# Compact underwater inspection robot (tethered ROV)

**Who and why**
- Rental firms hire these robots out to inspect quay walls, hulls, tanks and dams. A different crew uses the unit each week. It gets dropped on concrete, lifted by any edge, and put away wet.
- Buyers want live 4K video, lighting and a downward sonar range from a unit that one technician can handle.

**Targets**
- Volume: 100 a year.
- Depth 100 m, fresh and sea water, IP68.
- Ready to dive, it fits a case of 700 x 560 x 350 mm inside. Mass at most 18 kg.
- One hour at an average draw of 250 W with no power from the surface. On-board supply of 14.8 V, to suit the fleet's chargers.
- Moves along and turns about all three axes, even with any one thruster stopped.
- Holds position in a current of 0.75 m/s.
- Camera looks at least 40 degrees up and down.
- Carries a customer's tool of up to 1 kg.
- Takes a 450 N pull from the tether, straight aft. The tether has two wires.
- Rises slowly by itself if power is lost.

**Service**
- The energy store is changed on the quay without opening the electronics, in under 10 minutes.
- Any thruster or lamp is replaced in the rental workshop with hand tools, without cutting or soldering a cable.

**Cost**
- Middle of the market. Downtime hurts the buyer more than purchase price.

**Our shop**
- A small marine-equipment maker with general machining, welding, sheet work, assembly and pressure testing. The usual subcontractors cast, mould, print, form, coat and populate boards.

## Design

**What the brief loads**

At 100 m the water presses with 1.0 MPa on every dry space. A current of 0.75 m/s on a solid rectangle of 618 x 305 mm, with a drag factor of 1, pushes with 0.5 x 1000 x 0.56 x 0.188 = 53 N. The tether adds its own drag. Rough handling means all 18 kg lifted by one outer edge, about 177 N. The tether adds 450 N aft.

**Eight thrusters, not six**

Six thrusters, four level and two vertical, would be lighter. But two verticals give heave and roll, not pitch, and if one stops the other rolls the robot whenever it pushes. I use four verticals at the corners, 476 mm apart across and 254 mm lengthwise, and four level ones at 45 degrees. Any three of either four still give that group's three motions.

The verticals could stand inside the frame. Between hull and side plate there are 108 mm, and a duct is 101.6 mm wide. It would take the foam's room, though, and blow onto the level thrusters. So the verticals go outside, each in a 110 mm hole of a guard wing. Their feet bolt to the side plate, so the wing carries no thrust. 45 N at 53 mm from the plate puts about 63 N on each of the two upper or lower M3 screws.

**Two dry housings**

One tube for everything saves seals. The hull measures 399 mm from dome tip to switch knob, and a 146 mm pack in line makes 545 mm. That leaves 15 mm of the case for frame and tether eye, and each battery change would open the electronics. So the battery has its own 100 mm pod, low in the frame, and the 130 mm hull lies above it under a foam cover. Weight below and foam above also keep the robot upright.

Both tubes are drawn aluminium with 4 mm walls. A long tube of the hull's size buckles at E/(4(1-v²)) x (t/r)³ = 4.9 MPa. The hull's rear cap is 8 mm thick over a 104 mm bore: 1.24 x (52/8)² = 52 MPa in plain plate, and about 92 MPa between the M10 holes, where 13.3 of each 23.5 mm is left. The acrylic dome, 50 mm in radius and 3.5 mm thick, sees 7 MPa. Its wall stands on a shoulder of the flange, so the load doesn't bend the rim.

Each flange has two radial O-rings of 3 mm in a 2.5 mm gland, plus a face ring under its cap or dome. Two radial M3 screws lock it in steel inserts, because rental crews undo the pod's after every dive. The tube's mouth is relieved, so the rings pass the screw holes with 1 mm to spare.

**A thruster without a shaft seal**

A shaft seal at 1 MPa wears, and sand finishes it. I let water into the motor instead. The bought stator is sealed in epoxy, and a stainless shaft runs in two plastic bushes wetted by the water. The propeller is 90 mm across with 63 mm pitch, and needs an estimated 0.35 N m at 3,000 rpm for 45 N. The motor is rated at 0.4 N m. Four level thrusters then give 4 x 45 x 0.707 = 127 N against the 53 N of drag. Four are right-handed and four left-handed, so torques can cancel.

Ducts, bases, nose cones and propellers are polycarbonate mouldings. Eight thrusters a robot make 800 ducts a year, enough to justify moulds. In return the shapes need draft, and the duct needs a slide for its foot. The dome's mould makes only 100 a year and is the hardest to pay back. I accept it for an even, clear wall.

**A frame meant for rough handling**

An aluminium frame would dent, corrode and need more foam. Polyethylene sheet is slightly lighter than water and takes knocks. Side plates are 12 mm, and wings, decks and floor 10 mm, all routed without moulds or dies. Screw threads in polyethylene would strip, so the M5 frame screws pull on steel cross dowels in the panels.

Lifted by its outer edge, a wing sees 177 N x 73 mm over about 830 mm³ abreast of its thruster holes, where least is left, or 16 MPa. Polyethylene yields at about 25 MPa. A grip at one end loads half that section, with up to 28 MPa, so the wing must get thicker or wider there before release. Four aluminium angles hold it. The proper grips are two hand slots in the side plates, with finger room scooped 35 mm into the foam.

The tether eye stands on a 25 x 15 mm aluminium bar between the side plates. With 450 N at mid-span, 450 x 346/4 = 39 N m acts on 729 mm³ beside the eye's hole: 53 MPa. Two M5 screws at each end share 225 N, which presses on the polyethylene with about 2 MPa.

**Power, wiring and heat**

The bought pack holds 14.8 V x 18 Ah = 266 Wh. Software limits all thrusters together to 80 A, enough for any four at their 17 A peak. Each thruster has its own 20 A fuse, and the control supply has a separate path, so a shorted motor doesn't take the controls down.

All leads enter through the rear cap: fourteen M8 fittings in an outer ring and six M10 inside. The M10 hexagons and nuts stand above the M8 ones, so a spanner reaches them. The electronics tray hangs on the rear flange, and its heat leaves through aluminium rails into that flange. The control board stands on 32 mm posts, to keep its compass away from the battery current.

The camera tilts 45 degrees each way on a small servo at the dome's centre, in the dry. Four lamps turn by hand on rubber friction washers.

**Assembly and service**

Thrusters and lamps are built first, each with its lead and penetrator fitted. The decks take the level thrusters and are joined by hull cradles and tie bar, then the pod is strapped to the floor. The side plates close the frame, and wings, vertical thrusters and lamps follow. The open tray is wired on a stand over the cradles, the tube slides over it from the front, and the foam cover goes on last.

For a fresh battery, the crew opens the pod's vent, undoes two screws at its front, levers the flange out at its slots, and draws the pack by a strap. No lead is attached to it; it docks on a plug at the far end. A thruster lead's contacts pass the cap one by one and clip into their plug, so nothing is cut. Reaching them is slow: the cover comes off and the pack out, the hull is lifted up to 170 mm from its cradles, and the tube is drawn off.

**Check against the brief**

- Case: met. 618 x 500 x 305 mm over wings, tether eye and cover nuts, in 700 x 560 x 350 mm.
- Mass: to be weighed against 18 kg. The parts come to about 15 kg; I expect about 16 kg with cables and painted foam, and 0.5 kg more with sea-water ballast. Handling by one technician is to be tried.
- Depth and IP68: at 1.0 MPa the tube has 4.9 MPa to buckling, the dome about 0.365 x 3,000 x (3.5/48)² = 5.8 MPa, and the cap's 92 MPa compares with about 240 MPa at yield; to be pressure-tested.
- One hour at 250 W: missed with a cold or ageing pack, to be tested with a new one. A new pack, fully drained, gives 266/250 = 1.06 h. A cold or ageing pack will fall short, so the firm must retire packs early. At the 80 A limit it lasts 13 minutes. Before release the pack must grow beyond 18 Ah, sized by discharge tests in the cold and on aged cells, which may cost a longer pod, more weight and more foam. The model still has the 18 Ah pack.
- 14.8 V supply and two-wire tether: met.
- 4K video, lighting and downward sonar: all fitted; live 4K over the two wires is to be tested.
- All axes with one thruster stopped: met by geometry; the control software is to be tested.
- 0.75 m/s: 127 N against 53 N plus tether drag. The thrust is an estimate, to be tested. The tether's drag must be worked out from its length and thickness; 74 N is left for it.
- Camera angle: met, 45 degrees against 40.
- 1 kg tool: met for tools up to 60 mm across, on the floor beside the pod, with ballast taken off. It sits 97 mm off centre, so heavy steel heels the robot several degrees unless the vertical thrusters hold it, with about 2 N a side. The buyer must still say whether that size and heel will do.
- Tether pull: met, 53 MPa in the bar against about 240 MPa at yield.
- Rising without power: trimmed for about 0.2 kg of lift in fresh water; to be tested. Sea water needs extra ballast blocks.
- Battery change in 10 minutes: to be timed. The electronics stay closed.
- Thruster and lamp replacement: met without cutting or soldering, but it opens the hull.
- Lifting by any edge: missed at a wing's end, with up to 28 MPa against about 25 MPa at yield; the wing must get thicker or wider there before release.
- Drops and wet storage: not shown. The buyer must name a drop height to test, and the rotors' 430 steel rings, which pit in salt water, need a proven coating.
- Cost: not costed; parts, moulds and labour must be priced before release.

design.py (build123d, millimetres) builds the pieces and their assembly, and ends with product, the parts list, where each made piece names the folder of its shop programs. Its other words: bodies: what moves as one, the first standing still; joins: how the copies of a body hold; joints: a tree, each at 0 in the pose drawn; holds_by: the pair that keeps a setting, or hand, or load; flexible: thin and springy; stops: copies that meet at the end of a range; cables: drawn only; order: each copy with the way it comes from, and how far; show: about six seconds of the product at work; yearly: how many are made in a year; spec: the ratings, loads, sizes and flows of such a product; drives: what moves each axis; tools: tool points with their payload; balances: it walks, flies, swims or balances. Part 1 of 3:

FILE: design.py
"""Open-frame inspection ROV with eight thrusters. The nose points to -y, port is +x, and the skids stand on z = 0."""

import math

from build123d import *


SIDES = (-1, 1)  # starboard, port
ENDS = (-1, 1)  # front, rear
CLEAR = {2: 2.4, 2.5: 2.9, 3: 3.4, 4: 4.5, 5: 5.5, 6: 6.6, 8: 8.2, 10: 10.2}  # clearance holes; 8 and 10 are for sealed fittings
PITCH = {2: 0.4, 2.5: 0.45, 3: 0.5, 4: 0.7, 5: 0.8, 6: 1, 8: 1.25, 10: 1.5}
SINK_D = {3: 6.7, 5: 11.2}  # countersinks for ISO 10642
BREAK = 0.5  # chamfer on turned edges


def both(half):
    """A closed list of corners from its half on the +x side."""
    return half + [(-c[0], *c[1:]) for c in half[::-1] if c[0]]


def flipped(corners):
    return [(-c[0], *c[1:]) for c in corners[::-1]]


def ring(radius, count, start=0):
    return [(radius * math.cos(a := math.radians(start + k * 360 / count)), radius * math.sin(a)) for k in range(count)]


def grid(x, y):
    return [(s * x / 2, t * y / 2) for s in SIDES for t in ENDS]


# ---- Frame
INSIDE = 173  # half width between the side plates
SIDE_T = 12
OUTSIDE = INSIDE + SIDE_T
PANEL_T = 10  # wings, decks and floor
EDGE_R = 2
DECK_TOP = 196
DECK_Z = DECK_TOP - PANEL_T
FLOOR_Z = 7
FLOOR_TOP = FLOOR_Z + PANEL_T
FLOOR_SCREW_Y = 105
DECK_SCREW_Y = (-158, -96, 96, 158)
DOWEL_D, DOWEL_HOLE, DOWEL_IN = 8, 7.9, 10  # cross dowels, their tight holes, and their distance from a panel's edge
DECK_PIN_D, DECK_PIN_L, DECK_PIN_Y, DECK_PIN_HOLES = 5, 20, 185, (4.9, 5.1)  # tight in the deck's edge, free in the side plate
EDGE_HOLE_DEPTH = 20
BRACKET_Y = (-195, -74, 74, 195)
BRACKET_LEG, BRACKET_T, BRACKET_W, BRACKET_HOLE = 25, 4, 18, 14
SPARE_D = 4.5  # holes for accessories and cable ties
SIDE_OUTLINE = both([(146, 0, 20), (235, 70, 25), (236, 200, 300), (225, 270, 25), (0, 292, 2000)])
SIDE_WINDOW = both([(136, 25, 25), (178, 60, 15), (149, 181, 12), (88, 181, 6), (86, 160, 10), (62, 160, 10), (60, 182, 6)])
STRUT_WINDOW = [(201, 76, 5), (214, 162, 7), (171, 162, 7)]
HAND_SLOT = [(88, 236, 9), (88, 262, 9), (0, 266, 1200), (-88, 262, 9), (-88, 236, 9), (0, 240, 1200)]
TAIL_SLOT = [(140, 238, 8), (214, 234, 8), (214, 254, 8), (140, 258, 8)]
SIDE_SPARES = both([(139, 9), (52, 9), (0, 9), (107, 266), (52, 272), (11, 273), (0, 273), (0, 230), (11, 227), (10, 219), (0, 209)])
WING_ROOT, WING_TIP, WING_OUT, WING_BOW, WING_R = 225, 162, 311, 9, 24
WING_HOLE_D, WING_NOTCH = 110, 78
WING_WINDOW = [(OUTSIDE, 52), (222, 64, 60), (298, 52, 25), (299, 0, 600)]
WING_SPARE = (219, 190)
DECK_IN, DECK_END = 68, 228
DECK_WINDOW = (131, 52, 110)  # x, width and length
GROMMET_D, DECK_LEAD_AT = 16, (146, 176)  # holes that pass a lead with its penetrator on, and the place of a lower lamp's
CLIP_X, CLIP_Y, CLIP_ARM, CLIP_T, CLIP_W = 150, 72, 11, 1.2, 10  # they keep the wing thrusters' cables out of the level thrusters
FLOOR_OUTLINE = both([(0, -109, 60), (70, -120, 300), (INSIDE, -125), (INSIDE, -83), (135, -81, 150), (60, -64, 10), (60, 64, 10), (135, 81, 150), (INSIDE, 83), (INSIDE, 125), (70, 120, 30), (40, 120, 8), (36, 172, 30)])
FLOOR_SPARES = grid(134, 180)
PAYLOAD_X, PAYLOAD_Z = 97, 49  # the middle of the port bay, which takes a tool of up to 60 across on top of the floor, beside the pod
TIE_Y, TIE_W, TIE_T, TIE_SCREW_X, TIE_END_PITCH, TIE_TAP = 216, 25, 15, 90, 12, 15
TIE_L, TIE_Z = 2 * INSIDE, DECK_Z - TIE_T / 2
EYE_THREAD, EYE_L = 8, 13  # DIN 580 M8
TIE_HOLES = [(TIE_SCREW_X, t * TIE_Y) for t in ENDS]
TIE_ENDS = [t * TIE_END_PITCH / 2 for t in ENDS]
BALLAST, BALLAST_PITCH, BALLAST_Y = (30, 104, 12), 31, -24
BALLAST_TAPS, BALLAST_HOLES = (-40, 20), (-20, 40)  # the second pair sets a block 20 further aft, or holds another on top of it, turned round, for sea water
SONAR_Y, SONAR_D, SONAR_SCREW_R = 137, 40, 26

# ---- Cover
COVER_HALF, COVER_TOP, COVER_R = 171, 291, 4
COVER_PROFILE = both([(227, DECK_TOP), (213, 258, 100), (177, COVER_TOP, 20)])
ARCH_Z, ARCH_R, ARCH_FLARE, ARCH_BLEND = 203, 75, 12, 6
STUD_X, STUD_Y, STUD_L, STUD_Z = 104, 92, 122, 299
ROOF_Z, POCKET_X, POCKET_ENDS, POCKET_R, POST_W, WAIST_X = 271, 158, (-160, 176), 12, 32, 126
GRIP_DEPTH, GRIP_Z, GRIP_R, GRIP_FLAT = 35, (233, 280), 50, 96  # finger room behind each hand slot
BAY_Z, BAY_Y, TRIM_POCKET = 242, 205, (54, 60)  # room for the cable loops aft, and two pockets in the nose that bring the robot level
NOTCHES = [(-180, -108, 264), (108, 146, 232)]  # from y, to y and height of the reliefs for screw heads
STUD_HOLE_D, NUT_POCKET_D, NUT_POCKET_DEPTH = 8, 14, 6

# ---- Thruster: z = 0 is the duct's exit, the nose points to -z and the foot to +x
UP_X, UP_Y, UP_Z = 238, 127, 231
LEVEL_X, LEVEL_Y, LEVEL_ANGLE = 90, 168, 45
FOOT = UP_X - OUTSIDE
FOOT_Z, FOOT_SQUARE, FOOT_BOSS_D, FOOT_RIB = -18.5, 19, 8, 2
INSERT_D, INSERT_L, INSERT_HOLE = 4, 4, 5
DUCT_L, DUCT_R, DUCT_WIDEST, THROAT_Z = 55, 50.8, -46, -14  # the widest line, where the mould parts and the gate lies, is at the thickest wall
DUCT_GATE_FLAT = 0.1  # the gate is trimmed flush on it
DUCT = [(46.6, 0, 0.8), (49, 0, 0.8), (DUCT_R, DUCT_WIDEST), (50.4, -DUCT_L, 0.8), (48.6, -DUCT_L, 0.8), (46.4, -44, 20), (46, THROAT_Z)]
HUB_R, CONE_WALL = 20.5, 2.2
TAIL_TIP, NOSE_TIP, TIP_R = 24, -96, 1
VANE_T, RIB_H, STRUT_ANGLE = 2.2, 2, 45
ARM_TOP, ARM_Z, BASE_END, ARM_R, ARM_T, ARM_FOOT_W, ARM_FOOT_R = -44, -48, -52, 48, 4, 5.2, 41
ARM_SCREW_R, ARM_TAP = 50.75, 6
BASE_TOP, BASE_BORE_R, WEB_T, LIP_R, LIP_H = -42, 17, 2.6, 18.2, 1.5
TUBE_TOP, TUBE_D, SHOULDER_D = -24.5, 10, 12
SHAFT_D, SHAFT_L, SHAFT_SEAT_D, SHAFT_PRESS, KNURL_L, NECK_D, NECK_L = 5, 45, 4, 0.02, 4.5, 4.4, 4
BUSH_D, BUSH_L, BUSH_FLANGE_D, BUSH_FLANGE_T, END_PLAY = 7, 3, 11, 1, 0.1
BUSH_CORE_D, BUSH_SEAT_L, BUSH_LEAD_IN = 6.6, 3.5, 0.3  # the seats as moulded, before they are reamed
STATOR_D, STACK_TOP, STACK_END, COIL_OVER, TEETH = 28, -26, -40, 1.8, 9
LEAD_R, LEAD_D, LEAD_HOLE_D, LEAD_Z = 11, 6.4, 7, -65  # the cable leaves the stator along the axis, and turns outward at LEAD_Z
ROTOR_D, ROTOR_BORE, ROTOR_TOP, ROTOR_END, MAGNET_T, MAGNETS = 36, 33, -17.5, -41, 2.1, 12
ROTOR_FLANGE_T, ROTOR_T, ROTOR_BOSS_D, ROTOR_VENT_D = 2, 5, 9, 4
HUB_WALL, HUB_FILLET = 2.4, 1.2  # the propeller's cup is rounded inside by half its wall, and a chamfer of that size on the rotor base clears it
COLLAR_D, COLLAR_L = 10, 6  # DIN 705 A 5
PROP_R, PROP_TOP, PROP_SCREW_R, BLADES, BLADE_Z, BLADE_LAND = 45, -15, 10, 3, -29, 0.7
PROP_PITCH = 63  # 45 N for 0.35 N m at 3000 rpm
# radius, half chord, half rise, thickness
BLADE = [(r, chord, chord * PROP_PITCH / (2 * math.pi * r), thick) for r, chord, thick in ((16, 9, 3.2), (26, 13.5, 2.8), (36, 19.5, 2.3), (46, 25, 1.8))]
NOSE_SCREW_R, NOSE_BORE_D, NOSE_SEAT, BOSS_WALL, PILOT_D = 14, 4.8, BASE_END - 3.5, 1.4, 1.7
CABLE_SLOT_W, CABLE_SLOT_END, SHUT_OFF = 6.2, LEAD_Z - 1.5, 4  # the nose cone's slot, whose sides lean so that the mould's halves shut there without galling
MOTOR_CABLE_D, BATTERY_LEAD_D = 5.5, 6

# ---- Pressure housings: z = 0 is a flange's outer face
HULL_Z, HULL_D, HULL_FRONT, HULL_REAR = 206, 130, -165, 127
POD_Z, POD_D, POD_FRONT, POD_REAR = 82, 100, -128, 96
WALL, SEAL_WALL, MOUTH_WALL, MOUTH_L, RAMP_L, SEAL_L = 4, 3.5, 2, 9.5, 3, 28
LIP, SPIGOT, SPIGOT_PLAY, LOCK_AT = 12, 26, 0.1, 4
LOCK_INSERT_D, LOCK_INSERT_L = 5, 4  # stainless bushes for the lock screws, which are undone after each dive
PRY_W, PRY_Z, PRY_DEPTH, PRY_R = 3.5, -12.5, 5, 12.5  # two slots in each flange's lip, for a flat blade
CORD, GLAND_DEPTH, GROOVE_W, GROOVES_AT = 3, 2.5, 4, (10.5, 16.5)  # radial O-rings, greased and squeezed by a sixth
FACE_CORD, FACE_GROOVE_W, FACE_GROOVE_DEPTH, FACE_LAND = 2, 2.7, 1.5, 2  # face O-rings
HULL_BORE, POD_BORE = 104, 76
RIM_SCREWS, RIM_IN, RIM_TAP, LOCK_TAP, TRAY_TAP = 6, 4, 7, 4.5, 7
HULL_CAP_T, POD_CAP_T = 8, 6
DOME_R, DOME_WALL, DOME_RISE, DOME_RIM_R, DOME_RIM_T = 50, 3.5, 5, 58, 4.5
DOME_PARTING, DOME_GATE_FLAT = 1, 0.4  # the mould parts above the sealing face, and the gate's scar lies on a flat of the rim
DOME_SEAT_D, DOME_SEAT_T = 92, 8  # the shoulder on which the dome's wall stands
TRAY_SCREW_R = 56
# The rear cap: an outer ring of M8 fittings, each open to a spanner from the rim, and an inner ring of M10, whose hexagons and nuts stand above these
OUTER_PORTS_R, INNER_PORTS_R, SIDE_LEADS = 45, 23.5, ("accessory", "rear level", "front wing", "rear wing", "front level", "lower lamp", "upper lamp")
SIDE_PORTS = dict(zip(SIDE_LEADS, ring(OUTER_PORTS_R, 2 * len(SIDE_LEADS), 90 / len(SIDE_LEADS) - 90)))
MIDDLE_PORTS = dict(zip(("tether", "vent", "switch", "depth", "plus", "minus"), ring(INNER_PORTS_R, 6)))
POD_PORTS = ring(26, 4)[:3]
# Fittings, by their thread: the flats are those of cable glands, and a round collar holds the O-ring
PORT_AF, PORT_HEX, PORT_L, PORT_COLLAR_D, PORT_COLLAR_T, PORT_THREAD = {8: 11, 10: 13}, {8: 8.5, 10: 23}, {8: 16, 10: 28}, {8: 13, 10: 16}, 2.5, 16
LEAD_NUT_L, LONG_NUT_L = 6, 20
PORT_SEAL, PORT_CORD = {8: 8.5, 10: 10.5}, {8: 1, 10: 1.5}
HULL_CLAMP_Y, POD_CLAMP_Y = (-55, 55), (-87, 70)
CLAMP_W, CLAMP_T, LINER_T, CLAMP_GAP, EAR_T, STRAP_EAR_T, EAR_L = 12, 6, 1, 2, 9, 7, 13  # the gap stays open, so that the screws squeeze the liners
HULL_LIFT = 170  # how far the wired hull can be lifted out of its cradles
LOOP_LANES, LOOP_Y, LOOP_TIE_Y, LOOP_TIE_W, LOOP_TIE_T = (73, 29), 32, 34, 12, 1.5  # the battery leads' slack lies on the pod, in two lanes at these angles from its top
CRADLE_SCREW_X, CRADLE_END, SADDLE_SCREW_X, SADDLE_FOOT, SADDLE_TAP = 90, 96, 32, 39, 12
PACK_D, PACK_L, PAD_T, PAD_FREE, CUP_WALL = 74, 146, 4, 6, 3
GUIDE_PLAY, GUIDE_WALL, GUIDE_RIBS, GUIDE_RIB_W, GUIDE_RAMP = 0.4, 1.4, 6, 2.4, 14  # the cup's ribs lead the pack in from the tube's mouth
KEY_W, KEY_DEPTH, KEY_TIP = 5, 3, 8  # a groove along the pack's case, in which one rib runs as a key
CUP_SCREW_R, CUP_ACCESS_D, CUP_WINDOW = 41, 6, (44, 22)
PULL_W, PULL_T, PULL_L, PULL_LOOP = 16, 0.4, 80, 52  # the pack's pull strap
PACK_PLUG, PACK_PLUG_IN, PACK_POLES, PLUG_LEAD_IN = (11, 22, 24), 14, 11, 1  # XT90
DOCK_SEAT, DOCK_EAR_T, DOCK_SCREWS, DOCK_HOLE = 7, 3, 32, 5.5  # the ears of the panel plug on which the pack docks; blind holes keep their screws from the cells

# ---- Electronics tray, about the hull's axis
BULKHEAD_D, BULKHEAD_T, TRAY_FRONT = 121, 4, -125
TRAY_REAR = HULL_REAR - LIP - SPIGOT
RAIL, RAIL_X, RAIL_TAP = 10, 50, 9
TRAY_T, TRAY_ENDS, TRAY_SCREW_Y, TRAY_SLOT = 3, (-120, 66), (-95, -30, 50), (18, 84, 18)
RAIL_Z = -TRAY_T - RAIL / 2
RAIL_L = TRAY_REAR - TRAY_FRONT - 2 * BULKHEAD_T
STANDOFF_D, STANDOFF_L, POST_L, BOARD_T = 4.2, 8, 32, 1.6
# boards: centre of the holes, size, distance of the holes, and face of the tray (1 is the top)
# The control board stands on posts over the computer, which keeps its compass far from the battery's current
BOARDS = {"power": ((0, -34), (86, 80), (78, 72), -1), "control": ((0, -92), (70, 54), (62, 46), 1), "computer": ((0, -85.5), (56, 85), (49, 58), 1), "tether": ((14, -96), (48, 34), (41, 27), -1)}
TRAY_WINDOW = ((-39, -92), (10, 32))
# Raspberry Pi 4, from the middle of its holes: the board's middle, the sockets' mouths, their x, the pin header and the processor
COMPUTER_SHIFT, COMPUTER_MOUTH, ETHERNET_X, USB_X, HEADER_X, CHIP_AT = 10, 55, -17.75, (1, 19), -24.5, (-4.5, -3.25)
ETHERNET_JACK, USB_JACK, ETHERNET_PLUG, USB_TONGUE, USB_PLUG = (16, 21, 13.5), (14, 17.5, 16), (11.7, 8), (12, 4.5), (15, 7.5)
ETHERNET_IN, ETHERNET_Z, USB_IN, USB_Z, PLUG_OUT = 13, 7, 9, 12, 20
HEAT_PAD, POWER_PAD = (40, 40, 6), (68, 66, 6)
# sockets on the power board and on the control board, in the tray's x and y
OUTLETS = [(8.4 * (k - 3.5), -1) for k in range(8)]
LAMP_OUTLETS = [(25, -45 - 6 * k) for k in range(4)]
POWER_SOCKETS = {"supply": (0, -45), "switch": (-38.5, -10), "payload": (-38.5, -26), "link": (26, -70), "computer": (12, -70), "tether": (12, -63)}
INLET_H, INLET_WALL, INLET_IN, SUPPLY_LANES = 16, 1, 11, {"plus": -39, "minus": -45.5}  # XT90, upright on the power board; its angled plug sends the leads aft at these heights
INLET_PIN_D, INLET_PIN_L, INLET_DRILL = 6, 2.5, 6.2
PULSES = [(6.6 * (k - 3.5), -72) for k in range(8)]
CONTROL_SOCKETS = {"link": (29, -92), "depth": (-29, -84), "rear leak": (-29, -98), "servo": (19, -113), "serial": (-8, -113), "front leak": (-19, -113)}
ESC, ESC_X, ESC_Y, PLUG = (17, 32, 6), (-33, -11, 11, 33), 48, (17, 14, 6)

# ---- Camera tilt, about the dome's centre
TILT_Y, TILT_RANGE = HULL_FRONT - DOME_RISE, 45
SERVO, SERVO_X, SERVO_NOSE, SERVO_EAR_X, SERVO_EAR_T, SERVO_SCREWS = (20, 23, 12), 22, 6, 27, 2, 28
SERVO_Y = SERVO[1] / 2 - SERVO_NOSE
SPLINE_D, SPLINE_IN, HORN_ARM, PIVOT_D, PIVOT_L, PIVOT_THREAD = 5, 3, 7, 6, 6, 4
CRADLE_IN, CRADLE_OUT, CRADLE_BACK, CRADLE_PLATE, SHADE_D, SHADE_Y = 17, 21.5, 12, 5, 36, -8
CAMERA_W, CAMERA_HOLES, LENS_D, LENS_TIP = 32, 28, 14, -12
MOUNT_T, MOUNT_SCREWS = 4, (76, 24)

# ---- Lamp: z = 0 is its face, and its pivot lies along +x
LAMP_D, LAMP_L, BAND_D, BAND_L, BAND_BLEND, LAMP_FLAT = 38, 50, 41, 14, 1.5, 19.5
LAMP_PIVOT = -LAMP_L + BAND_L / 2
LAMPS = [(-167, 254, 0), (-185, 77, 17)]  # pivot's y and z, and degrees below level
LAMP_RANGE, STOP_R, STOP_D, STOP_L, STOP_DEPTH, STOP_SLOT = 20, 10.5, 6, 18, 9, 6.4
FRICTION_D, FRICTION_T, LAMP_TAP = 13, 2, 12
LAMP_MOUTH_D, LAMP_LIP, WINDOW_D, WINDOW_T = 25, 2.5, 32, 4
SPANNER_HOLES, SPANNER_D, SPANNER_DEPTH = ring(16, 4, 45), 2, 1  # for a pin spanner, in the barrel's face
LAMP_THREAD, LAMP_THREAD_L, LAMP_SPIGOT_D, LAMP_SEAL_D, LAMP_CUP_D, LAMP_FLOOR = 34, 10, 32, 27, 24, -18.4
LED_BOARD_D, LED_SCREW_R, LAMP_GLAND_X, LAMP_GLAND_L, LAMP_GLAND_TAP = 23, 8.5, -7, 12, 9
LAMP_WIRE_D, LED_TAP, STOP_HOLE_D, REFLECTOR_L = 5, 5, 6.1, 10
LAMP_CABLE_D, LAMP_WAY = 4.5, (-129, 250)


# ---- Sketch helpers
def rounded(corners):
    """A face through corners (x, y) or (x, y, radius)."""
    with BuildLine() as edge:
        FilletPolyline([c[:2] for c in corners], radius=[c[2] if len(c) > 2 else 0 for c in corners], close=True)
    return Face(Wire(edge.edges()))


def turned(corners):
    """The half section of a round piece, from corners (r, z)."""
    return Plane.XZ * rounded(corners)


def ogive(radius, base, tip):
    """The half section of a pointed cone, which leaves its base with a little draft."""
    with BuildSketch(Plane.XZ) as section:
        with BuildLine():
            Bezier((radius, base), (radius - 0.5, base + 0.45 * (tip - base)), (0.58 * radius, base + 0.92 * (tip - base)), (TIP_R, tip))
            Polyline((TIP_R, tip), (0, tip), (0, base), (radius, base))
        make_face()
    return section.sketch


def at(origin, z_dir=(0, 0, 1), x_dir=None):
    return Plane(origin=origin, x_dir=x_dir, z_dir=z_dir).location


LOW = (Align.CENTER, Align.CENTER, Align.MIN)
HIGH = (Align.CENTER, Align.CENTER, Align.MAX)

# ---- Places
LEVEL_Z = DECK_Z - FOOT
LEVEL_WAY = (math.sin(math.radians(LEVEL_ANGLE)), math.cos(math.radians(LEVEL_ANGLE)))
CORNERS = [(s, t) for s in SIDES for t in ENDS]
THRUSTERS = [at((s * UP_X, t * UP_Y, UP_Z), x_dir=(-s, 0, 0)) for s, t in CORNERS]
THRUSTERS += [at((s * LEVEL_X, t * LEVEL_Y, LEVEL_Z), (-s * LEVEL_WAY[0], t * LEVEL_WAY[1], 0), (0, 0, 1)) for s, t in CORNERS]
FOOT_HOLES = [(y, FOOT_Z + z) for y, z in grid(FOOT_SQUARE, FOOT_SQUARE)]
STRUTS = [Rot(0, 0, STRUT_ANGLE + 90 * k) for k in range(4)]
BLADE_PLACES = [Rot(0, 0, 360 / BLADES * (k + 0.5)) for k in range(BLADES)]


def spot(place, *xyz):
    return tuple((place * Pos(*xyz)).position)


def way(place, *xyz):
    return tuple(Vector(spot(place, *xyz)) - place.position)


# ---- Frame
def side_holes():
    """The drilled holes of a side plate, by diameter."""
    bolts = [(t * FLOOR_SCREW_Y, FLOOR_Z + PANEL_T / 2) for t in ENDS] + [(y, DECK_Z + PANEL_T / 2) for y in DECK_SCREW_Y]
    bolts += [(y, DECK_Z - BRACKET_HOLE) for y in BRACKET_Y] + [lamp[:2] for lamp in LAMPS] + [(TIE_Y + y, TIE_Z) for y in TIE_ENDS]
    pins = [(t * DECK_PIN_Y, DECK_Z + PANEL_T / 2) for t in ENDS]
    feet = [(t * UP_Y + y, UP_Z + z) for t in ENDS for y, z in FOOT_HOLES]
    return {CLEAR[3]: feet, SPARE_D: SIDE_SPARES, DECK_PIN_HOLES[1]: pins, CLEAR[5]: bolts, GROMMET_D: [LAMP_WAY]}


def stop_slots():
    """A curved slot above each lamp's pivot, for its stop pin."""
    over = math.degrees((STOP_SLOT - STOP_D) / 2 / STOP_R)
    with BuildSketch() as slots:
        for y, z, dip in LAMPS:
            with BuildLine(mode=Mode.PRIVATE) as path:
                CenterArc((y, z), STOP_R, dip + 90 - LAMP_RANGE + over, 2 * (LAMP_RANGE - over))
            SlotArc(path.edges()[0], STOP_SLOT)
    return slots.sketch


def side_sketch():
    with BuildSketch() as plate:
        add(rounded(SIDE_OUTLINE))
        for opening in (SIDE_WINDOW, STRUT_WINDOW, flipped(STRUT_WINDOW), HAND_SLOT, TAIL_SLOT):
            add(rounded(opening), mode=Mode.SUBTRACT)
    return plate.sketch


def make_side_plate():
    with BuildPart() as plate:
        extrude(side_sketch(), SIDE_T)
        fillet(plate.edges().filter_by(Plane.XY), EDGE_R)
        extrude(stop_slots(), SIDE_T, mode=Mode.SUBTRACT)
        for d, points in side_holes().items():
            with Locations(*points):
                Hole(d / 2)
    return plate.part


def wing_holes():
    return {SPARE_D: [(WING_SPARE[0], t * WING_SPARE[1]) for t in ENDS], CLEAR[5]: [(OUTSIDE + BRACKET_HOLE, y) for y in BRACKET_Y]}


def wing_sketch():
    half = [(WING_OUT, 0, 1500), (WING_OUT - WING_BOW, WING_TIP, WING_R), (OUTSIDE, WING_ROOT), *WING_WINDOW]
    with BuildSketch() as wing:
        add(rounded(half + [(x, -y, *r) for x, y, *r in half[-2:0:-1]]))
        with Locations(*[(UP_X, t * UP_Y) for t in ENDS]):
            Circle(WING_HOLE_D / 2, mode=Mode.SUBTRACT)
            Rectangle(FOOT + 1, WING_NOTCH, align=(Align.MAX, Align.CENTER), mode=Mode.SUBTRACT)
        fillet(wing.vertices().filter_by_position(Axis.X, OUTSIDE + 1, UP_X - 30).filter_by(lambda v: abs(abs(abs(v.Y) - UP_Y) - WING_NOTCH / 2) < 0.01), 10)
    return wing.sketch


def make_wing():
    with BuildPart() as wing:
        extrude(wing_sketch(), PANEL_T)
        fillet(wing.edges().filter_by(Plane.XY), EDGE_R)
        for d, points in wing_holes().items():
            with Locations(*points):
                Hole(d / 2)
    return wing.part


def make_wing_bracket():
    leg, t = BRACKET_LEG, BRACKET_T
    with BuildPart() as bracket:
        extrude(rounded([(0, 0), (leg, 0), (leg, t), (t, t), (t, leg), (0, leg)]), BRACKET_W / 2, both=True)
        with Locations(at((BRACKET_HOLE, 0, 0), (0, 1, 0)), at((0, BRACKET_HOLE, 0), (1, 0, 0))):
            Cylinder(CLEAR[5] / 2, t, align=LOW, mode=Mode.SUBTRACT)
    return bracket.part


LEAD_HOLES = [spot(p, FOOT, 0, LEAD_Z)[:2] for p in THRUSTERS[6:]]


def deck_holes():
    holes = {CLEAR[3]: [spot(p, FOOT, y, z)[:2] for p in THRUSTERS[6:] for y, z in FOOT_HOLES],
             CLEAR[5]: [(CRADLE_SCREW_X, y) for y in HULL_CLAMP_Y] + [(CLIP_X - CLIP_ARM, t * CLIP_Y) for t in ENDS],
             CLEAR[6]: [(STUD_X, t * STUD_Y) for t in ENDS],
             DOWEL_HOLE: [(INSIDE - DOWEL_IN, y) for y in DECK_SCREW_Y],
             GROMMET_D: LEAD_HOLES + [(DECK_LEAD_AT[0], t * DECK_LEAD_AT[1]) for t in ENDS]}
    return holes


def deck_sketch():
    edge = [(INSIDE, DECK_END), (DECK_IN + 12, DECK_END, 6), (DECK_IN, DECK_END - 18, 20), (DECK_IN, 85, 6), (DECK_IN + 8, 79, 6)]
    with BuildSketch() as deck:
        add(rounded(edge + [(x, -y, *r) for x, y, *r in edge[::-1]]))
        with Locations((DECK_WINDOW[0], 0)):
            RectangleRounded(*DECK_WINDOW[1:], POCKET_R, mode=Mode.SUBTRACT)
    return deck.sketch


def make_deck():
    with BuildPart() as deck:
        extrude(deck_sketch(), PANEL_T)
        for d, points in deck_holes().items():
            with Locations(*points):
                Hole(d / 2)
        with Locations(*[(x, y, PANEL_T) for x, y in TIE_HOLES]):
            CounterSinkHole(CLEAR[5] / 2, SINK_D[5] / 2, counter_sink_angle=90)
        with Locations(*[at((INSIDE, y, PANEL_T / 2), (1, 0, 0)) for y in DECK_SCREW_Y]):
            add(drilled(CLEAR[5], EDGE_HOLE_DEPTH), mode=Mode.SUBTRACT)
        with Locations(*[at((INSIDE, t * DECK_PIN_Y, PANEL_T / 2), (1, 0, 0)) for t in ENDS]):
            add(drilled(DECK_PIN_HOLES[0], DECK_PIN_L / 2), mode=Mode.SUBTRACT)
    return deck.part


BALLASTS = [(BALLAST_PITCH * (k - 1.5), BALLAST_Y) for k in range(4)]
SADDLE_BOLTS = [(s * SADDLE_SCREW_X, y) for y in POD_CLAMP_Y for s in SIDES]
BALLAST_BOLTS = [(x, y + v) for x, y in BALLASTS for v in BALLAST_TAPS]
TRIM_HOLES = [(x, y + v) for x, y in BALLASTS for v in BALLAST_HOLES]
SONAR_BOLTS = [(x, SONAR_Y + y) for x, y in ring(SONAR_SCREW_R, 3, 90)]


def floor_holes():
    return {CLEAR[3]: SONAR_BOLTS, CLEAR[5]: SADDLE_BOLTS + BALLAST_BOLTS + TRIM_HOLES + FLOOR_SPARES, DOWEL_HOLE: grid(2 * (INSIDE - DOWEL_IN), 2 * FLOOR_SCREW_Y)}


def floor_sketch():
    with BuildSketch() as floor:
        add(rounded(FLOOR_OUTLINE))
        with Locations((0, SONAR_Y)):
            Circle(SONAR_D / 2 + 0.25, mode=Mode.SUBTRACT)
    return floor.sketch


def make_floor():
    with BuildPart() as floor:
        extrude(floor_sketch(), PANEL_T)
        fillet(floor.edges().group_by(Axis.Z)[-1], EDGE_R)
        for d, points in floor_holes().items():
            with Locations(*points):
                Hole(d / 2)
        with Locations(*[at((s * INSIDE, t * FLOOR_SCREW_Y, PANEL_T / 2), (s, 0, 0)) for s, t in CORNERS]):
            add(drilled(CLEAR[5], EDGE_HOLE_DEPTH), mode=Mode.SUBTRACT)
    return floor.part


def make_tie_bar():
    """Leads the tether's pull into both side plates. The eye stands on its aft face, in line with that pull."""
    with BuildPart() as bar:
        Box(TIE_L, TIE_W, TIE_T)
        with Locations(at((0, 0, 0), (0, 1, 0))):
            Hole(EYE_THREAD / 2)
        with Locations(*[(s * TIE_SCREW_X, 0) for s in SIDES]):
            Hole(5 / 2)
        with Locations(*[at((s * TIE_L / 2, y, 0), (s, 0, 0)) for s in SIDES for y in TIE_ENDS]):
            add(tapped(5, TIE_TAP), mode=Mode.SUBTRACT)
    return bar.part


def make_ballast():
    with BuildPart() as block:
        Box(*BALLAST, align=LOW)
        for d, places in ((5, BALLAST_TAPS), (CLEAR[5], BALLAST_HOLES)):
            with Locations(*[(0, y) for y in places]):
                Hole(d / 2)
    return block.part


# ---- Cover
def arch_section():
    """The tunnel over the hull: a round crown on two flared legs."""
    with BuildSketch(Plane.XZ) as arch:
        with BuildLine():
            lean, below = math.radians(ARCH_FLARE), DECK_TOP - 2
            leg = (ARCH_R * math.cos(lean), ARCH_Z + ARCH_R * math.sin(lean))
            foot = (leg[0] + (leg[1] - below) * math.tan(lean), below)
            ThreePointArc(leg, (0, ARCH_Z + ARCH_R), (-leg[0], leg[1]))
            Polyline(leg, foot, (-foot[0], foot[1]), (-leg[0], leg[1]))
        make_face()
    return arch.sketch


def cover_skin():
    with BuildPart() as skin:
        extrude(Plane.YZ * rounded(COVER_PROFILE), COVER_HALF, both=True)
        extrude(arch_section(), DECK_END + 10, both=True, mode=Mode.SUBTRACT)
        outer = [e for e in skin.edges() if e.center().Z > DECK_TOP + 1 and e.bounding_box().size.X < COVER_HALF]
        fillet([e for e in outer if abs(e.center().X) < ARCH_R + 6 and e.bounding_box().size.Y < COVER_HALF], ARCH_BLEND)
        fillet([e for e in skin.edges() if e.center().Z > DECK_TOP + 1 and abs(e.center().X) > COVER_HALF - 1], COVER_R)
    return skin.part


def cover_pockets():
    """Each pocket in the underside, as its outline and the height of its roof."""
    half, post_x = POST_W / 2, STUD_X - POST_W / 2
    room = rounded(both([(POCKET_X, POCKET_ENDS[0], POCKET_R), (POCKET_X, -STUD_Y - half, POCKET_R), (post_x, -STUD_Y - half, half - 1), (post_x, half - STUD_Y, half - 1), (WAIST_X, half - STUD_Y, POCKET_R),
                         (WAIST_X, STUD_Y - half, POCKET_R), (post_x, STUD_Y - half, half - 1), (post_x, POCKET_ENDS[1], POCKET_R)]))
    with BuildSketch() as bay:
        with Locations((0, BAY_Y)):
            RectangleRounded(2 * POCKET_X, BAY_Y - STUD_Y - half, POCKET_R, align=(Align.CENTER, Align.MAX))
    with BuildSketch() as trim:
        with Locations(*[(s * (POCKET_X - TRIM_POCKET[0] / 2), TRIM_POCKET[1] / 2 - BAY_Y) for s in SIDES]):
            RectangleRounded(*TRIM_POCKET, POCKET_R)
    reliefs = [(rounded([(s * (POCKET_X - 24), a, POCKET_R), (s * (COVER_HALF + 24), a, POCKET_R), (s * (COVER_HALF + 24), b, POCKET_R), (s * (POCKET_X - 24), b, POCKET_R)]), z) for s in SIDES for a, b, z in NOTCHES]
    return [(room, ROOF_Z), (bay.face(), BAY_Z), *[(face, BAY_Z) for face in trim.faces()], *reliefs]


CLIP_SCREWS = grid(2 * (CLIP_X - CLIP_ARM), 2 * CLIP_Y)
GRIP_X = COVER_HALF - GRIP_DEPTH + GRIP_R


def make_cover():
    with BuildPart() as cover:
        add(cover_skin())
        for outline, roof in cover_pockets():
            extrude(outline, roof, dir=(0, 0, 1), mode=Mode.SUBTRACT)
        with Locations(*[at((s * STUD_X, t * STUD_Y, DECK_TOP), (0, 0, -1)) for s, t in CORNERS]):
            CounterBoreHole(STUD_HOLE_D / 2, NUT_POCKET_D / 2, NUT_POCKET_DEPTH)
        with Locations(*[(x, y, DECK_TOP) for x, y in CLIP_SCREWS]):
            Cylinder(NUT_POCKET_D / 2, NUT_POCKET_DEPTH, align=LOW, mode=Mode.SUBTRACT)
        with BuildSketch(Plane.XY.offset(GRIP_Z[0])):
            with Locations(*[(s * GRIP_X, 0) for s in SIDES]):
                SlotCenterToCenter(GRIP_FLAT, 2 * GRIP_R, rotation=90)
        extrude(amount=GRIP_Z[1] - GRIP_Z[0], mode=Mode.SUBTRACT)
    return cover.part


# ---- Thruster
def duct_moulding():
    """Nozzle, guard vanes, tail cone and mounting foot in one moulding."""
    with BuildPart() as duct:
        revolve(turned(DUCT))
        split(bisect_by=Plane.XZ.offset(DUCT_GATE_FLAT - DUCT_R))
        with BuildPart(mode=Mode.PRIVATE) as foot:
            with BuildSketch(Plane.YZ.offset(FOOT)):
                with Locations((0, FOOT_Z)):
                    Rectangle(FOOT_SQUARE + FOOT_RIB, FOOT_SQUARE + FOOT_RIB)
                    Rectangle(FOOT_SQUARE - FOOT_RIB, FOOT_SQUARE - FOOT_RIB, mode=Mode.SUBTRACT)
                with Locations(*FOOT_HOLES):
                    Circle(FOOT_BOSS_D / 2)
            extrude(amount=-8, taper=-1)
            Cylinder(48, 2 * DUCT_L, mode=Mode.SUBTRACT)
        add(foot.part)
        with Locations(*[at((FOOT, y, z), (1, 0, 0)) for y, z in FOOT_HOLES]):
            Cylinder(INSERT_D / 2, INSERT_HOLE, align=HIGH, mode=Mode.SUBTRACT)
        with BuildPart(mode=Mode.PRIVATE) as vane:
            with BuildSketch(Plane.YZ):
                add(rounded(both([(VANE_T / 2, THROAT_Z), (VANE_T / 2 - 0.5, TAIL_TIP)])))
            extrude(amount=47.5)
            with BuildSketch(Plane.XZ):
                add(Plane.XZ.to_local_coords(ogive(HUB_R + RIB_H, THROAT_Z, TAIL_TIP - 0.5)))
                add(rounded([(0, THROAT_Z), (47.5, THROAT_Z), (47.5, -2), (0, -7)]))
            extrude(amount=VANE_T, both=True, mode=Mode.INTERSECT)
        revolve(ogive(HUB_R, THROAT_Z, TAIL_TIP))
        with Locations(*STRUTS):
            add(vane.part)
        revolve(ogive(HUB_R - CONE_WALL, THROAT_Z, TAIL_TIP - 3.5), mode=Mode.SUBTRACT)
        with BuildSketch(Plane.XY.offset(ARM_TOP)):  # seats for the base's arms
            with PolarLocations(ARM_R + 0.05, len(STRUTS), STRUT_ANGLE):
                Rectangle(6, ARM_FOOT_W + 0.2, align=(Align.MAX, Align.CENTER))
        extrude(amount=-DUCT_L - ARM_TOP - 1, taper=-1, mode=Mode.SUBTRACT)
    return duct.part


def make_duct():
    with BuildPart() as duct:
        add(duct_moulding())
        with Locations(*[strut * at((ARM_SCREW_R, 0, ARM_Z), (1, 0, 0)) for strut in STRUTS]):
            Hole(CLEAR[2.5] / 2, 5)
    return duct.part


def base_moulding():
    """Hub, bearing tube and four foil arms."""
    web_top, web_end, tube_r = ARM_Z + WEB_T / 2, ARM_Z - WEB_T / 2, SHAFT_D / 2 + 0.5
    seats = (TUBE_TOP - BUSH_SEAT_L, BASE_END + BUSH_SEAT_L)
    with BuildPart() as base:
        revolve(turned([(BUSH_CORE_D / 2, TUBE_TOP), (TUBE_D / 2 - 0.2, TUBE_TOP), (TUBE_D / 2 - 0.03, STACK_END), (SHOULDER_D / 2, STACK_END), (SHOULDER_D / 2 + 0.15, web_top, 0.6),
                        (BASE_BORE_R, web_top, 0.6), (BASE_BORE_R + 0.1, BASE_TOP), (HUB_R, BASE_TOP), (HUB_R + 0.1, ARM_Z), (HUB_R, BASE_END), (LIP_R, BASE_END), (LIP_R - 0.1, BASE_END - LIP_H),
                        (BASE_BORE_R + 0.1, BASE_END - LIP_H), (BASE_BORE_R, web_end, 0.6), (SHOULDER_D / 2 + 0.1, web_end, 0.6), (SHOULDER_D / 2, BASE_END), (BUSH_CORE_D / 2, BASE_END),
                        (BUSH_CORE_D / 2 - 0.05, seats[1]), (tube_r, seats[1]), (tube_r + 0.2, seats[0]), (BUSH_CORE_D / 2 - 0.05, seats[0])]))
        with BuildPart(mode=Mode.PRIVATE) as arm:
            with BuildSketch(Plane.YZ.offset(BASE_BORE_R + 1)):
                with Locations((0, ARM_Z)):
                    Ellipse(ARM_T / 2, ARM_TOP - ARM_Z - 0.1)
            extrude(amount=ARM_FOOT_R - BASE_BORE_R)
            with BuildSketch(Plane.XY.offset(ARM_Z)):
                with Locations((ARM_R, 0)):
                    Rectangle(ARM_R - ARM_FOOT_R, ARM_FOOT_W, align=(Align.MAX, Align.CENTER))
            extrude(amount=ARM_TOP - ARM_Z, both=True, taper=0.6)
        with Locations(*STRUTS):
            add(arm.part)
        with BuildSketch(Plane.XY.offset(ARM_Z)):
            with Locations(*[(0, t * (NOSE_SCREW_R + 1)) for t in ENDS]):
                SlotCenterToCenter(2, PILOT_D + 2 * BOSS_WALL, rotation=90)
        extrude(amount=ARM_Z - BASE_END, both=True, taper=1)
        with BuildSketch(Plane.XY.offset(ARM_Z)):
            with Locations(*[(0, t * NOSE_SCREW_R) for t in ENDS]):
                Circle(PILOT_D / 2)
        extrude(amount=ARM_Z - BASE_END, both=True, taper=-0.7, mode=Mode.SUBTRACT)
        with Locations((LEAD_R, 0, ARM_Z)):
            Cylinder(LEAD_HOLE_D / 2, WEB_T + 1, mode=Mode.SUBTRACT)
    return base.part


BUSH_SEATS = [Pos(0, 0, TUBE_TOP), at((0, 0, BASE_END), (0, 0, -1))]


def make_thruster_base():
    with BuildPart() as base:
        add(base_moulding())
        with Locations(*[strut * at((ARM_R, 0, ARM_Z), (1, 0, 0)) for strut in STRUTS]):
            add(tapped(2.5, ARM_TAP), mode=Mode.SUBTRACT)
        with Locations(*BUSH_SEATS):
            Cylinder(BUSH_D / 2, BUSH_SEAT_L, align=HIGH, mode=Mode.SUBTRACT)
            Cone(BUSH_D / 2, BUSH_D / 2 + BUSH_LEAD_IN, BUSH_LEAD_IN, align=HIGH, mode=Mode.SUBTRACT)
    return base.part


def cable_slot():
    half, mouth = CABLE_SLOT_W / 2, BASE_END + 1
    with BuildPart() as slot:
        with BuildSketch(Plane.YZ.offset(LEAD_R)):
            add(rounded(both([(half + (mouth - CABLE_SLOT_END) * math.tan(math.radians(SHUT_OFF)), mouth), (half, CABLE_SLOT_END, half - 0.2)])))
        extrude(amount=HUB_R + 2 - LEAD_R)
    return slot.part


def make_nose_cone():
    with BuildPart() as cone:
        revolve(ogive(HUB_R, BASE_END, NOSE_TIP))
        with BuildPart(mode=Mode.PRIVATE) as room:
            revolve(ogive(HUB_R - CONE_WALL, BASE_END, NOSE_TIP + 3.2))
            with BuildSketch(Plane.XY.offset(BASE_END - LIP_H - 0.1)):
                with Locations(*[(0, t * (NOSE_SCREW_R + 4)) for t in ENDS]):
                    SlotCenterToCenter(8, NOSE_BORE_D + 2 * BOSS_WALL, rotation=90)
            extrude(amount=NOSE_TIP - BASE_END, taper=-0.7, mode=Mode.SUBTRACT)
            with Locations(*[(0, t * NOSE_SCREW_R, BASE_END) for t in ENDS]):
                Cylinder(2.4, LIP_H + 0.1, align=HIGH, mode=Mode.SUBTRACT)
        add(room.part, mode=Mode.SUBTRACT)
        with BuildSketch(Plane.XY.offset(NOSE_SEAT)):
            with Locations(*[(0, t * NOSE_SCREW_R) for t in ENDS]):
                Circle(NOSE_BORE_D / 2)
        extrude(amount=NOSE_TIP - NOSE_SEAT, taper=-0.7, mode=Mode.SUBTRACT)
        with Locations(*[(0, t * NOSE_SCREW_R) for t in ENDS]):
            Hole(CLEAR[2] / 2)
        add(cable_slot(), mode=Mode.SUBTRACT)
    return cone.part


def blade_section(radius, chord, rise, thick):
    """A two-way foil with a land at each edge."""
    lead, trail, land = Vector(chord, BLADE_Z + rise), Vector(-chord, BLADE_Z - rise), Vector(0, BLADE_LAND / 2)
    belly = thick / 2 * math.hypot(chord, rise) / chord
    with BuildSketch(Plane.YZ.offset(radius)) as foil:
        with BuildLine():
            for k in (1, -1):
                ThreePointArc(lead + land * k, (0, BLADE_Z + k * belly), trail + land * k)
            for edge in (lead, trail):
                Line(edge + land, edge - land)
        make_face()
    return foil.sketch


def make_propeller(hand=1):
    with BuildPart() as propeller:
        with BuildPart(mode=Mode.PRIVATE) as blade:
            loft([blade_section(*row) for row in BLADE])
            Cylinder(PROP_R, 2 * DUCT_L, mode=Mode.INTERSECT)
            Cylinder(HUB_R - 1, 2 * DUCT_L, mode=Mode.SUBTRACT)
        revolve(turned([(0, PROP_TOP), (HUB_R - 0.1, PROP_TOP, HUB_FILLET + HUB_WALL), (HUB_R + 0.1, BLADE_Z), (HUB_R - 0.1, ROTOR_END),
                        (ROTOR_D / 2 + 0.35, ROTOR_END), (ROTOR_D / 2 + 0.05, ROTOR_TOP, HUB_FILLET), (0, ROTOR_TOP)]))
        with Locations(*BLADE_PLACES):
            add(blade.part)
        with Locations(*ring(PROP_SCREW_R, 2, 90)):
            Hole(CLEAR[2.5] / 2)
        with Locations(*ring(PROP_SCREW_R, 2)):
            Hole(ROTOR_VENT_D / 2)
        if hand < 0:
            mirror(about=Plane.XZ, mode=Mode.REPLACE)
    return propeller.part


def make_propeller_left():
    return make_propeller(-1)


ROTOR_BOSS_END = TUBE_TOP + BUSH_FLANGE_T + END_PLAY
ROTOR_BASE = [(0, ROTOR_TOP), (ROTOR_D / 2 - HUB_FILLET, ROTOR_TOP), (ROTOR_D / 2, ROTOR_TOP - HUB_FILLET), (ROTOR_D / 2, ROTOR_TOP - ROTOR_FLANGE_T), (ROTOR_BORE / 2 - 0.025, ROTOR_TOP - ROTOR_FLANGE_T),
              (ROTOR_BORE / 2 - 0.025, ROTOR_TOP - ROTOR_T + 0.3), (ROTOR_BORE / 2 - 0.325, ROTOR_TOP - ROTOR_T), (ROTOR_BOSS_D / 2 + 0.9, ROTOR_TOP - ROTOR_T), (ROTOR_BOSS_D / 2, ROTOR_BOSS_END), (0, ROTOR_BOSS_END)]


def make_rotor_base():
    with BuildPart() as base:
        revolve(turned(ROTOR_BASE))
        Hole((SHAFT_SEAT_D - SHAFT_PRESS) / 2)
        with Locations(*ring(PROP_SCREW_R, 2, 90)):
            Hole(2.5 / 2)
        with Locations(*ring(PROP_SCREW_R, 2)):
            Hole(ROTOR_VENT_D / 2)
    return base.part


COLLAR_Z = BASE_END - BUSH_FLANGE_T - END_PLAY - COLLAR_L
SHAFT_END, NECK_Z = ROTOR_TOP - SHAFT_L, COLLAR_Z + (COLLAR_L - NECK_L) / 2


def make_shaft():
    """Knurled where it stands in the rotor base, which stops on its shoulder. The collar's set screw bites in the neck, so that its burr passes the bushes."""
    with BuildPart() as shaft:
        with Locations((0, 0, SHAFT_END)):
            Cylinder(SHAFT_D / 2, ROTOR_BOSS_END - SHAFT_END, align=LOW)
            Cylinder(SHAFT_SEAT_D / 2, SHAFT_L, align=LOW)
        rims = shaft.edges().filter_by(GeomType.CIRCLE).sort_by(Axis.Z)
        chamfer([rims[0], rims[-1]], BREAK)
        with Locations((0, 0, NECK_Z)):
            add(make_tube(NECK_D, SHAFT_D + 1, NECK_L), mode=Mode.SUBTRACT)
    return shaft.part


def make_magnet_ring():
    with BuildPart() as rotor:
        with BuildSketch(Plane.XY.offset(ROTOR_END)):
            Circle(ROTOR_D / 2)
            Circle(ROTOR_BORE / 2, mode=Mode.SUBTRACT)
        extrude(amount=ROTOR_TOP - ROTOR_FLANGE_T - ROTOR_END)
        with BuildSketch(Plane.XY.offset(STACK_END)):
            with PolarLocations(ROTOR_BORE / 2 - MAGNET_T, MAGNETS):
                Rectangle(MAGNET_T, 6, align=(Align.MIN, Align.CENTER))
        extrude(amount=STACK_TOP - STACK_END)
    return rotor.part


def make_stator():
    """Nine wound teeth, and the potted lead-out, which follows its cable straight through the base's hole."""
    with BuildPart() as stator:
        with BuildSketch(Plane.XY.offset(STACK_END)):
            Circle(STATOR_D / 2)
            with PolarLocations(STATOR_D / 2, TEETH, 180 / TEETH):
                Rectangle(12, 1.2, mode=Mode.SUBTRACT)
            Circle(TUBE_D / 2, mode=Mode.SUBTRACT)
        extrude(amount=STACK_TOP - STACK_END)
        with Locations((0, 0, (STACK_TOP + STACK_END) / 2)):
            with PolarLocations(10.2, TEETH):
                Box(4.6, 4.4, STACK_TOP - STACK_END + 2 * COIL_OVER)
        with Locations((LEAD_R, 0, STACK_END)):
            Cylinder(LEAD_D / 2, STACK_END - ARM_Z, align=HIGH)
    return stator.part


def make_collar():
    with BuildPart() as collar:
        add(make_tube(SHAFT_D + 0.02, COLLAR_D, COLLAR_L))
        with Locations(at((0, 0, COLLAR_L / 2), (0, 1, 0))):
            Cylinder(3 / 2, COLLAR_D, align=LOW, mode=Mode.SUBTRACT)
    return collar.part


def make_bush():
    with BuildPart() as bush:
        Cylinder(BUSH_FLANGE_D / 2, BUSH_FLANGE_T, align=LOW)
        Cylinder(BUSH_D / 2 + 0.02, BUSH_L, align=HIGH)
        Hole(SHAFT_D / 2 + 0.03)
    return bush.part


# ---- Pressure housings
def tube_length(front, rear):
    return rear - front - 2 * LIP


def tube_mouth(d):
    """The bore at a tube's end: a lead-in, a relief in which the O-rings pass the lock screws' holes with 1 to spare, a ramp, and the seal land."""
    r = d / 2
    return [(r - MOUTH_WALL + 0.3, 0), (r - MOUTH_WALL, -0.3), (r - MOUTH_WALL, RAMP_L - MOUTH_L), (r - SEAL_WALL, -MOUTH_L), (r - SEAL_WALL, -SEAL_L), (r - WALL, -SEAL_L - 1.5)]

def housing_tube(d, length):
    with BuildPart() as tube:
        mouth = [(d / 2, -BREAK), (d / 2 - BREAK, 0), *tube_mouth(d)]
        revolve(turned([(r, length / 2 + z) for r, z in mouth] + [(r, -length / 2 - z) for r, z in mouth[::-1]]))
        with Locations(*[at((0, 0, t * (length / 2 - LOCK_AT)), (1, 0, 0)) for t in ENDS]):
            Hole(CLEAR[3] / 2)
    return tube.part


def make_hull_tube():
    return housing_tube(HULL_D, tube_length(HULL_FRONT, HULL_REAR))


def make_pod_tube():
    return housing_tube(POD_D, tube_length(POD_FRONT, POD_REAR))


FLANGE_END = -LIP - SPIGOT


def spigot_radius(d):
    return d / 2 - SEAL_WALL - SPIGOT_PLAY


def land_radius(d):
    """The step that fills the tube's relief, so that the lock screws clamp metal on metal."""
    return d / 2 - MOUTH_WALL - SPIGOT_PLAY


def flange_skin(d):
    """From the spigot's end to the outer face."""
    r, spigot, land, step = d / 2, spigot_radius(d), land_radius(d), -LIP - MOUTH_L + 0.2
    return [(spigot - 0.5, FLANGE_END), (spigot, FLANGE_END + 1), (spigot, step), (land, step + RAMP_L), (land, -LIP), (r - BREAK, -LIP), (r, -LIP + BREAK), (r, -BREAK), (r - BREAK, 0)]


def flange_bore(bore, mouth):
    """From the spigot's end to the outer face; a narrower mouth leaves a shoulder."""
    shoulder = [(bore / 2, -DOME_SEAT_T), (mouth / 2, -DOME_SEAT_T)] * (mouth < bore)
    return [(bore / 2 + BREAK, FLANGE_END), (bore / 2, FLANGE_END + BREAK), *shoulder, (mouth / 2, -BREAK), (mouth / 2 + BREAK, 0)]


def groove_radius(d):
    return d / 2 - SEAL_WALL - GLAND_DEPTH


def rim_holes(d):
    return ring(d / 2 - RIM_IN, RIM_SCREWS, 90)


def flange(d, bore, mouth, tray_holes=()):
    with BuildPart() as body:
        revolve(turned(flange_skin(d) + flange_bore(bore, mouth)[::-1]))
        with Locations(*[(0, 0, -LIP - z - GROOVE_W) for z in GROOVES_AT]):
            add(make_tube(2 * groove_radius(d), d, GROOVE_W), mode=Mode.SUBTRACT)
        with Locations((0, 0, -FACE_GROOVE_DEPTH)):
            add(make_tube(bore + 2 * FACE_LAND, bore + 2 * (FACE_LAND + FACE_GROOVE_W), FACE_GROOVE_DEPTH), mode=Mode.SUBTRACT)
        with Locations(*rim_holes(d)):
            add(tapped(3, RIM_TAP), mode=Mode.SUBTRACT)
        with Locations(*[at((s * land_radius(d), 0, -LIP - LOCK_AT), (s, 0, 0)) for s in SIDES]):
            add(tapped(LOCK_INSERT_D, LOCK_TAP), mode=Mode.SUBTRACT)
        with Locations(*[(s * (d / 2 - PRY_DEPTH + PRY_R), 0, PRY_Z) for s in SIDES]):
            Cylinder(PRY_R, PRY_W, align=LOW, mode=Mode.SUBTRACT)
        for x, y in tray_holes:
            with Locations(at((x, y, FLANGE_END), (0, 0, -1))):
                add(tapped(3, TRAY_TAP), mode=Mode.SUBTRACT)
    return body.part


def tap_drill(d, depth):
    """Diameter and full depth of the core hole for a thread."""
    return round(d - PITCH[d], 2 if d < 3 else 1), depth + 2.5 * PITCH[d]


def drilled(d, depth):
    """The room of a blind hole with the drill's point, from z = 0 down."""
    with BuildPart() as hole:
        revolve(turned([(0, 0), (d / 2, 0), (d / 2, -depth), (0, -depth - 0.3 * d)]))
    return hole.part


def tapped(d, depth):
    """The room of a blind tapped hole, from z = 0 down."""
    core, deep = tap_drill(d, depth)
    with BuildPart() as hole:
        revolve(turned([(0, 0), (d / 2, 0), (d / 2, -depth), (core / 2, -depth), (core / 2, -deep), (0, -deep - 0.3 * core)]))
    return hole.part


TRAY_HOLES, CUP_HOLES = ring(TRAY_SCREW_R, 4, 45), ring(CUP_SCREW_R, 3, 90)


def make_dome_flange():
    return flange(HULL_D, HULL_BORE, DOME_SEAT_D)


def make_hull_flange():
    return flange(HULL_D, HULL_BORE, HULL_BORE, TRAY_HOLES)


def make_pod_flange():
    return flange(POD_D, POD_BORE, POD_BORE, CUP_HOLES)


def disc_profile(d, t, edge=BREAK):
    return [(0, t), (d / 2 - edge, t), (d / 2, t - edge), (d / 2, edge), (d / 2 - edge, 0), (0, 0)]


def cap(d, t, ports):
    with BuildPart() as plate:
        revolve(turned(disc_profile(d, t)))
        with Locations(*rim_holes(d)):
            Hole(CLEAR[3] / 2)
        for size, places in ports.items():
            with Locations(*places):
                Hole(CLEAR[size] / 2)
    return plate.part


HULL_PORTS = {8: [(s * x, y) for s in SIDES for x, y in SIDE_PORTS.values()], 10: list(MIDDLE_PORTS.values())}


def make_hull_cap():
    return cap(HULL_D, HULL_CAP_T, HULL_PORTS)


def make_pod_front_cap():
    return cap(POD_D, POD_CAP_T, {})


def make_pod_rear_cap():
    return cap(POD_D, POD_CAP_T, {10: POD_PORTS})


def make_dome():
    inner, blend = DOME_R - DOME_WALL, DOME_RISE - DOME_RIM_T
    with BuildPart() as dome:
        with BuildSketch(Plane.XZ):
            with BuildLine():
                CenterArc((0, DOME_RISE), DOME_R, 0, 90)
                CenterArc((0, DOME_RISE), inner, 0, 90)
                Line((0, DOME_RISE + inner), (0, DOME_RISE + DOME_R))
                Polyline((inner, DOME_RISE), (inner + 0.1, 0), (DOME_RIM_R - 0.1, 0), (DOME_RIM_R, DOME_PARTING), (DOME_RIM_R - 0.1, DOME_RIM_T), (DOME_R + blend, DOME_RIM_T))
                CenterArc((DOME_R + blend, DOME_RISE), blend, 180, 90)
            make_face()
        revolve()
        with BuildSketch(Plane.XZ):
            flat = DOME_GATE_FLAT - DOME_RIM_R
            add(rounded([(flat + 0.05, 0), (flat, DOME_PARTING), (flat + 0.05, DOME_RIM_T), (flat - 1, DOME_RIM_T), (flat - 1, 0)]))
        extrude(amount=DOME_RIM_R, both=True, mode=Mode.SUBTRACT)
    return dome.part


DOME_RING = [(DOME_R + 1, HULL_CAP_T - BREAK), (DOME_R + 1 + BREAK, HULL_CAP_T), (HULL_D / 2 - BREAK, HULL_CAP_T), (HULL_D / 2, HULL_CAP_T - BREAK), (HULL_D / 2, 0.2 + BREAK), (HULL_D / 2 - BREAK, 0.2),
             (DOME_RIM_R + 0.45, 0.2), (DOME_RIM_R + 0.15, 0.5), (DOME_RIM_R + 0.15, DOME_RIM_T), (DOME_R + 1, DOME_RIM_T)]


def make_dome_ring():
    with BuildPart() as clamp:
        revolve(turned(DOME_RING))
        with Locations(*rim_holes(HULL_D)):
            Hole(CLEAR[3] / 2)
    return clamp.part


def clamp_screw_x(d):
    return d / 2 + LINER_T + CLAMP_T + EAR_L - 5


def clamp_sketch(d, ear_t, ear_end, foot=0):
    """The lower half of a tube clamp; with foot, it stands on a base that far below the axis."""
    inner = d / 2 + LINER_T
    with BuildSketch() as half:
        Circle(inner + CLAMP_T)
        with Locations((0, -CLAMP_GAP / 2)):
            Rectangle(2 * ear_end, ear_t, align=(Align.CENTER, Align.MAX))
        if foot:
            with Locations((0, -foot)):
                Rectangle(2 * SADDLE_FOOT, foot - 20, align=(Align.CENTER, Align.MIN))
        with Locations((0, -CLAMP_GAP / 2)):
            Rectangle(3 * d, d, align=(Align.CENTER, Align.MIN), mode=Mode.SUBTRACT)
        fillet(half.vertices().filter_by(lambda v: abs(math.hypot(v.X, v.Y) - inner - CLAMP_T) < 0.01), 3.5)
        Circle(inner, mode=Mode.SUBTRACT)
    return half.sketch


def strap_sketch(d):
    return clamp_sketch(d, STRAP_EAR_T, clamp_screw_x(d) + 5)


def strap(d):
    with BuildPart() as half:
        extrude(strap_sketch(d), CLAMP_W / 2, both=True)
        with Locations(*[at((s * clamp_screw_x(d), 0, 0), (0, 1, 0)) for s in SIDES]):
            Hole(CLEAR[4] / 2)
    return half.part


def make_hull_strap():
    return strap(HULL_D)


def make_pod_strap():
    return strap(POD_D)


def cradle_sketch():
    return clamp_sketch(HULL_D, EAR_T, CRADLE_END)


def make_hull_cradle():
    with BuildPart() as half:
        extrude(cradle_sketch(), CLAMP_W / 2, both=True)
        for x, thread in ((clamp_screw_x(HULL_D), 4), (CRADLE_SCREW_X, 5)):
            with Locations(*[at((s * x, 0, 0), (0, 1, 0)) for s in SIDES]):
                Hole(thread / 2)
    return half.part


def saddle_sketch():
    return clamp_sketch(POD_D, EAR_T, clamp_screw_x(POD_D) + 5, POD_Z - FLOOR_TOP)


def make_pod_saddle():
    with BuildPart() as half:
        extrude(saddle_sketch(), CLAMP_W / 2, both=True)
        with Locations(*[at((s * clamp_screw_x(POD_D), 0, 0), (0, 1, 0)) for s in SIDES]):
            Hole(4 / 2)
        with Locations(*[at((s * SADDLE_SCREW_X, FLOOR_TOP - POD_Z, 0), (0, -1, 0)) for s in SIDES]):
            add(tapped(5, SADDLE_TAP), mode=Mode.SUBTRACT)
    return half.part


def make_liner(d):
    with BuildPart() as strip:
        with Locations((0, 0, -CLAMP_W / 2)):
            add(make_tube(d - 0.4, d + 2 * LINER_T, CLAMP_W))
        split(bisect_by=Plane.XZ.offset(3), keep=Keep.TOP)
    return strip.part


PACK_END = POD_FRONT + PAD_T + PACK_L
CUP_END = POD_REAR + FLANGE_END - PACK_END
DOCK_HOLES = [(0, t * DOCK_SCREWS / 2) for t in ENDS]
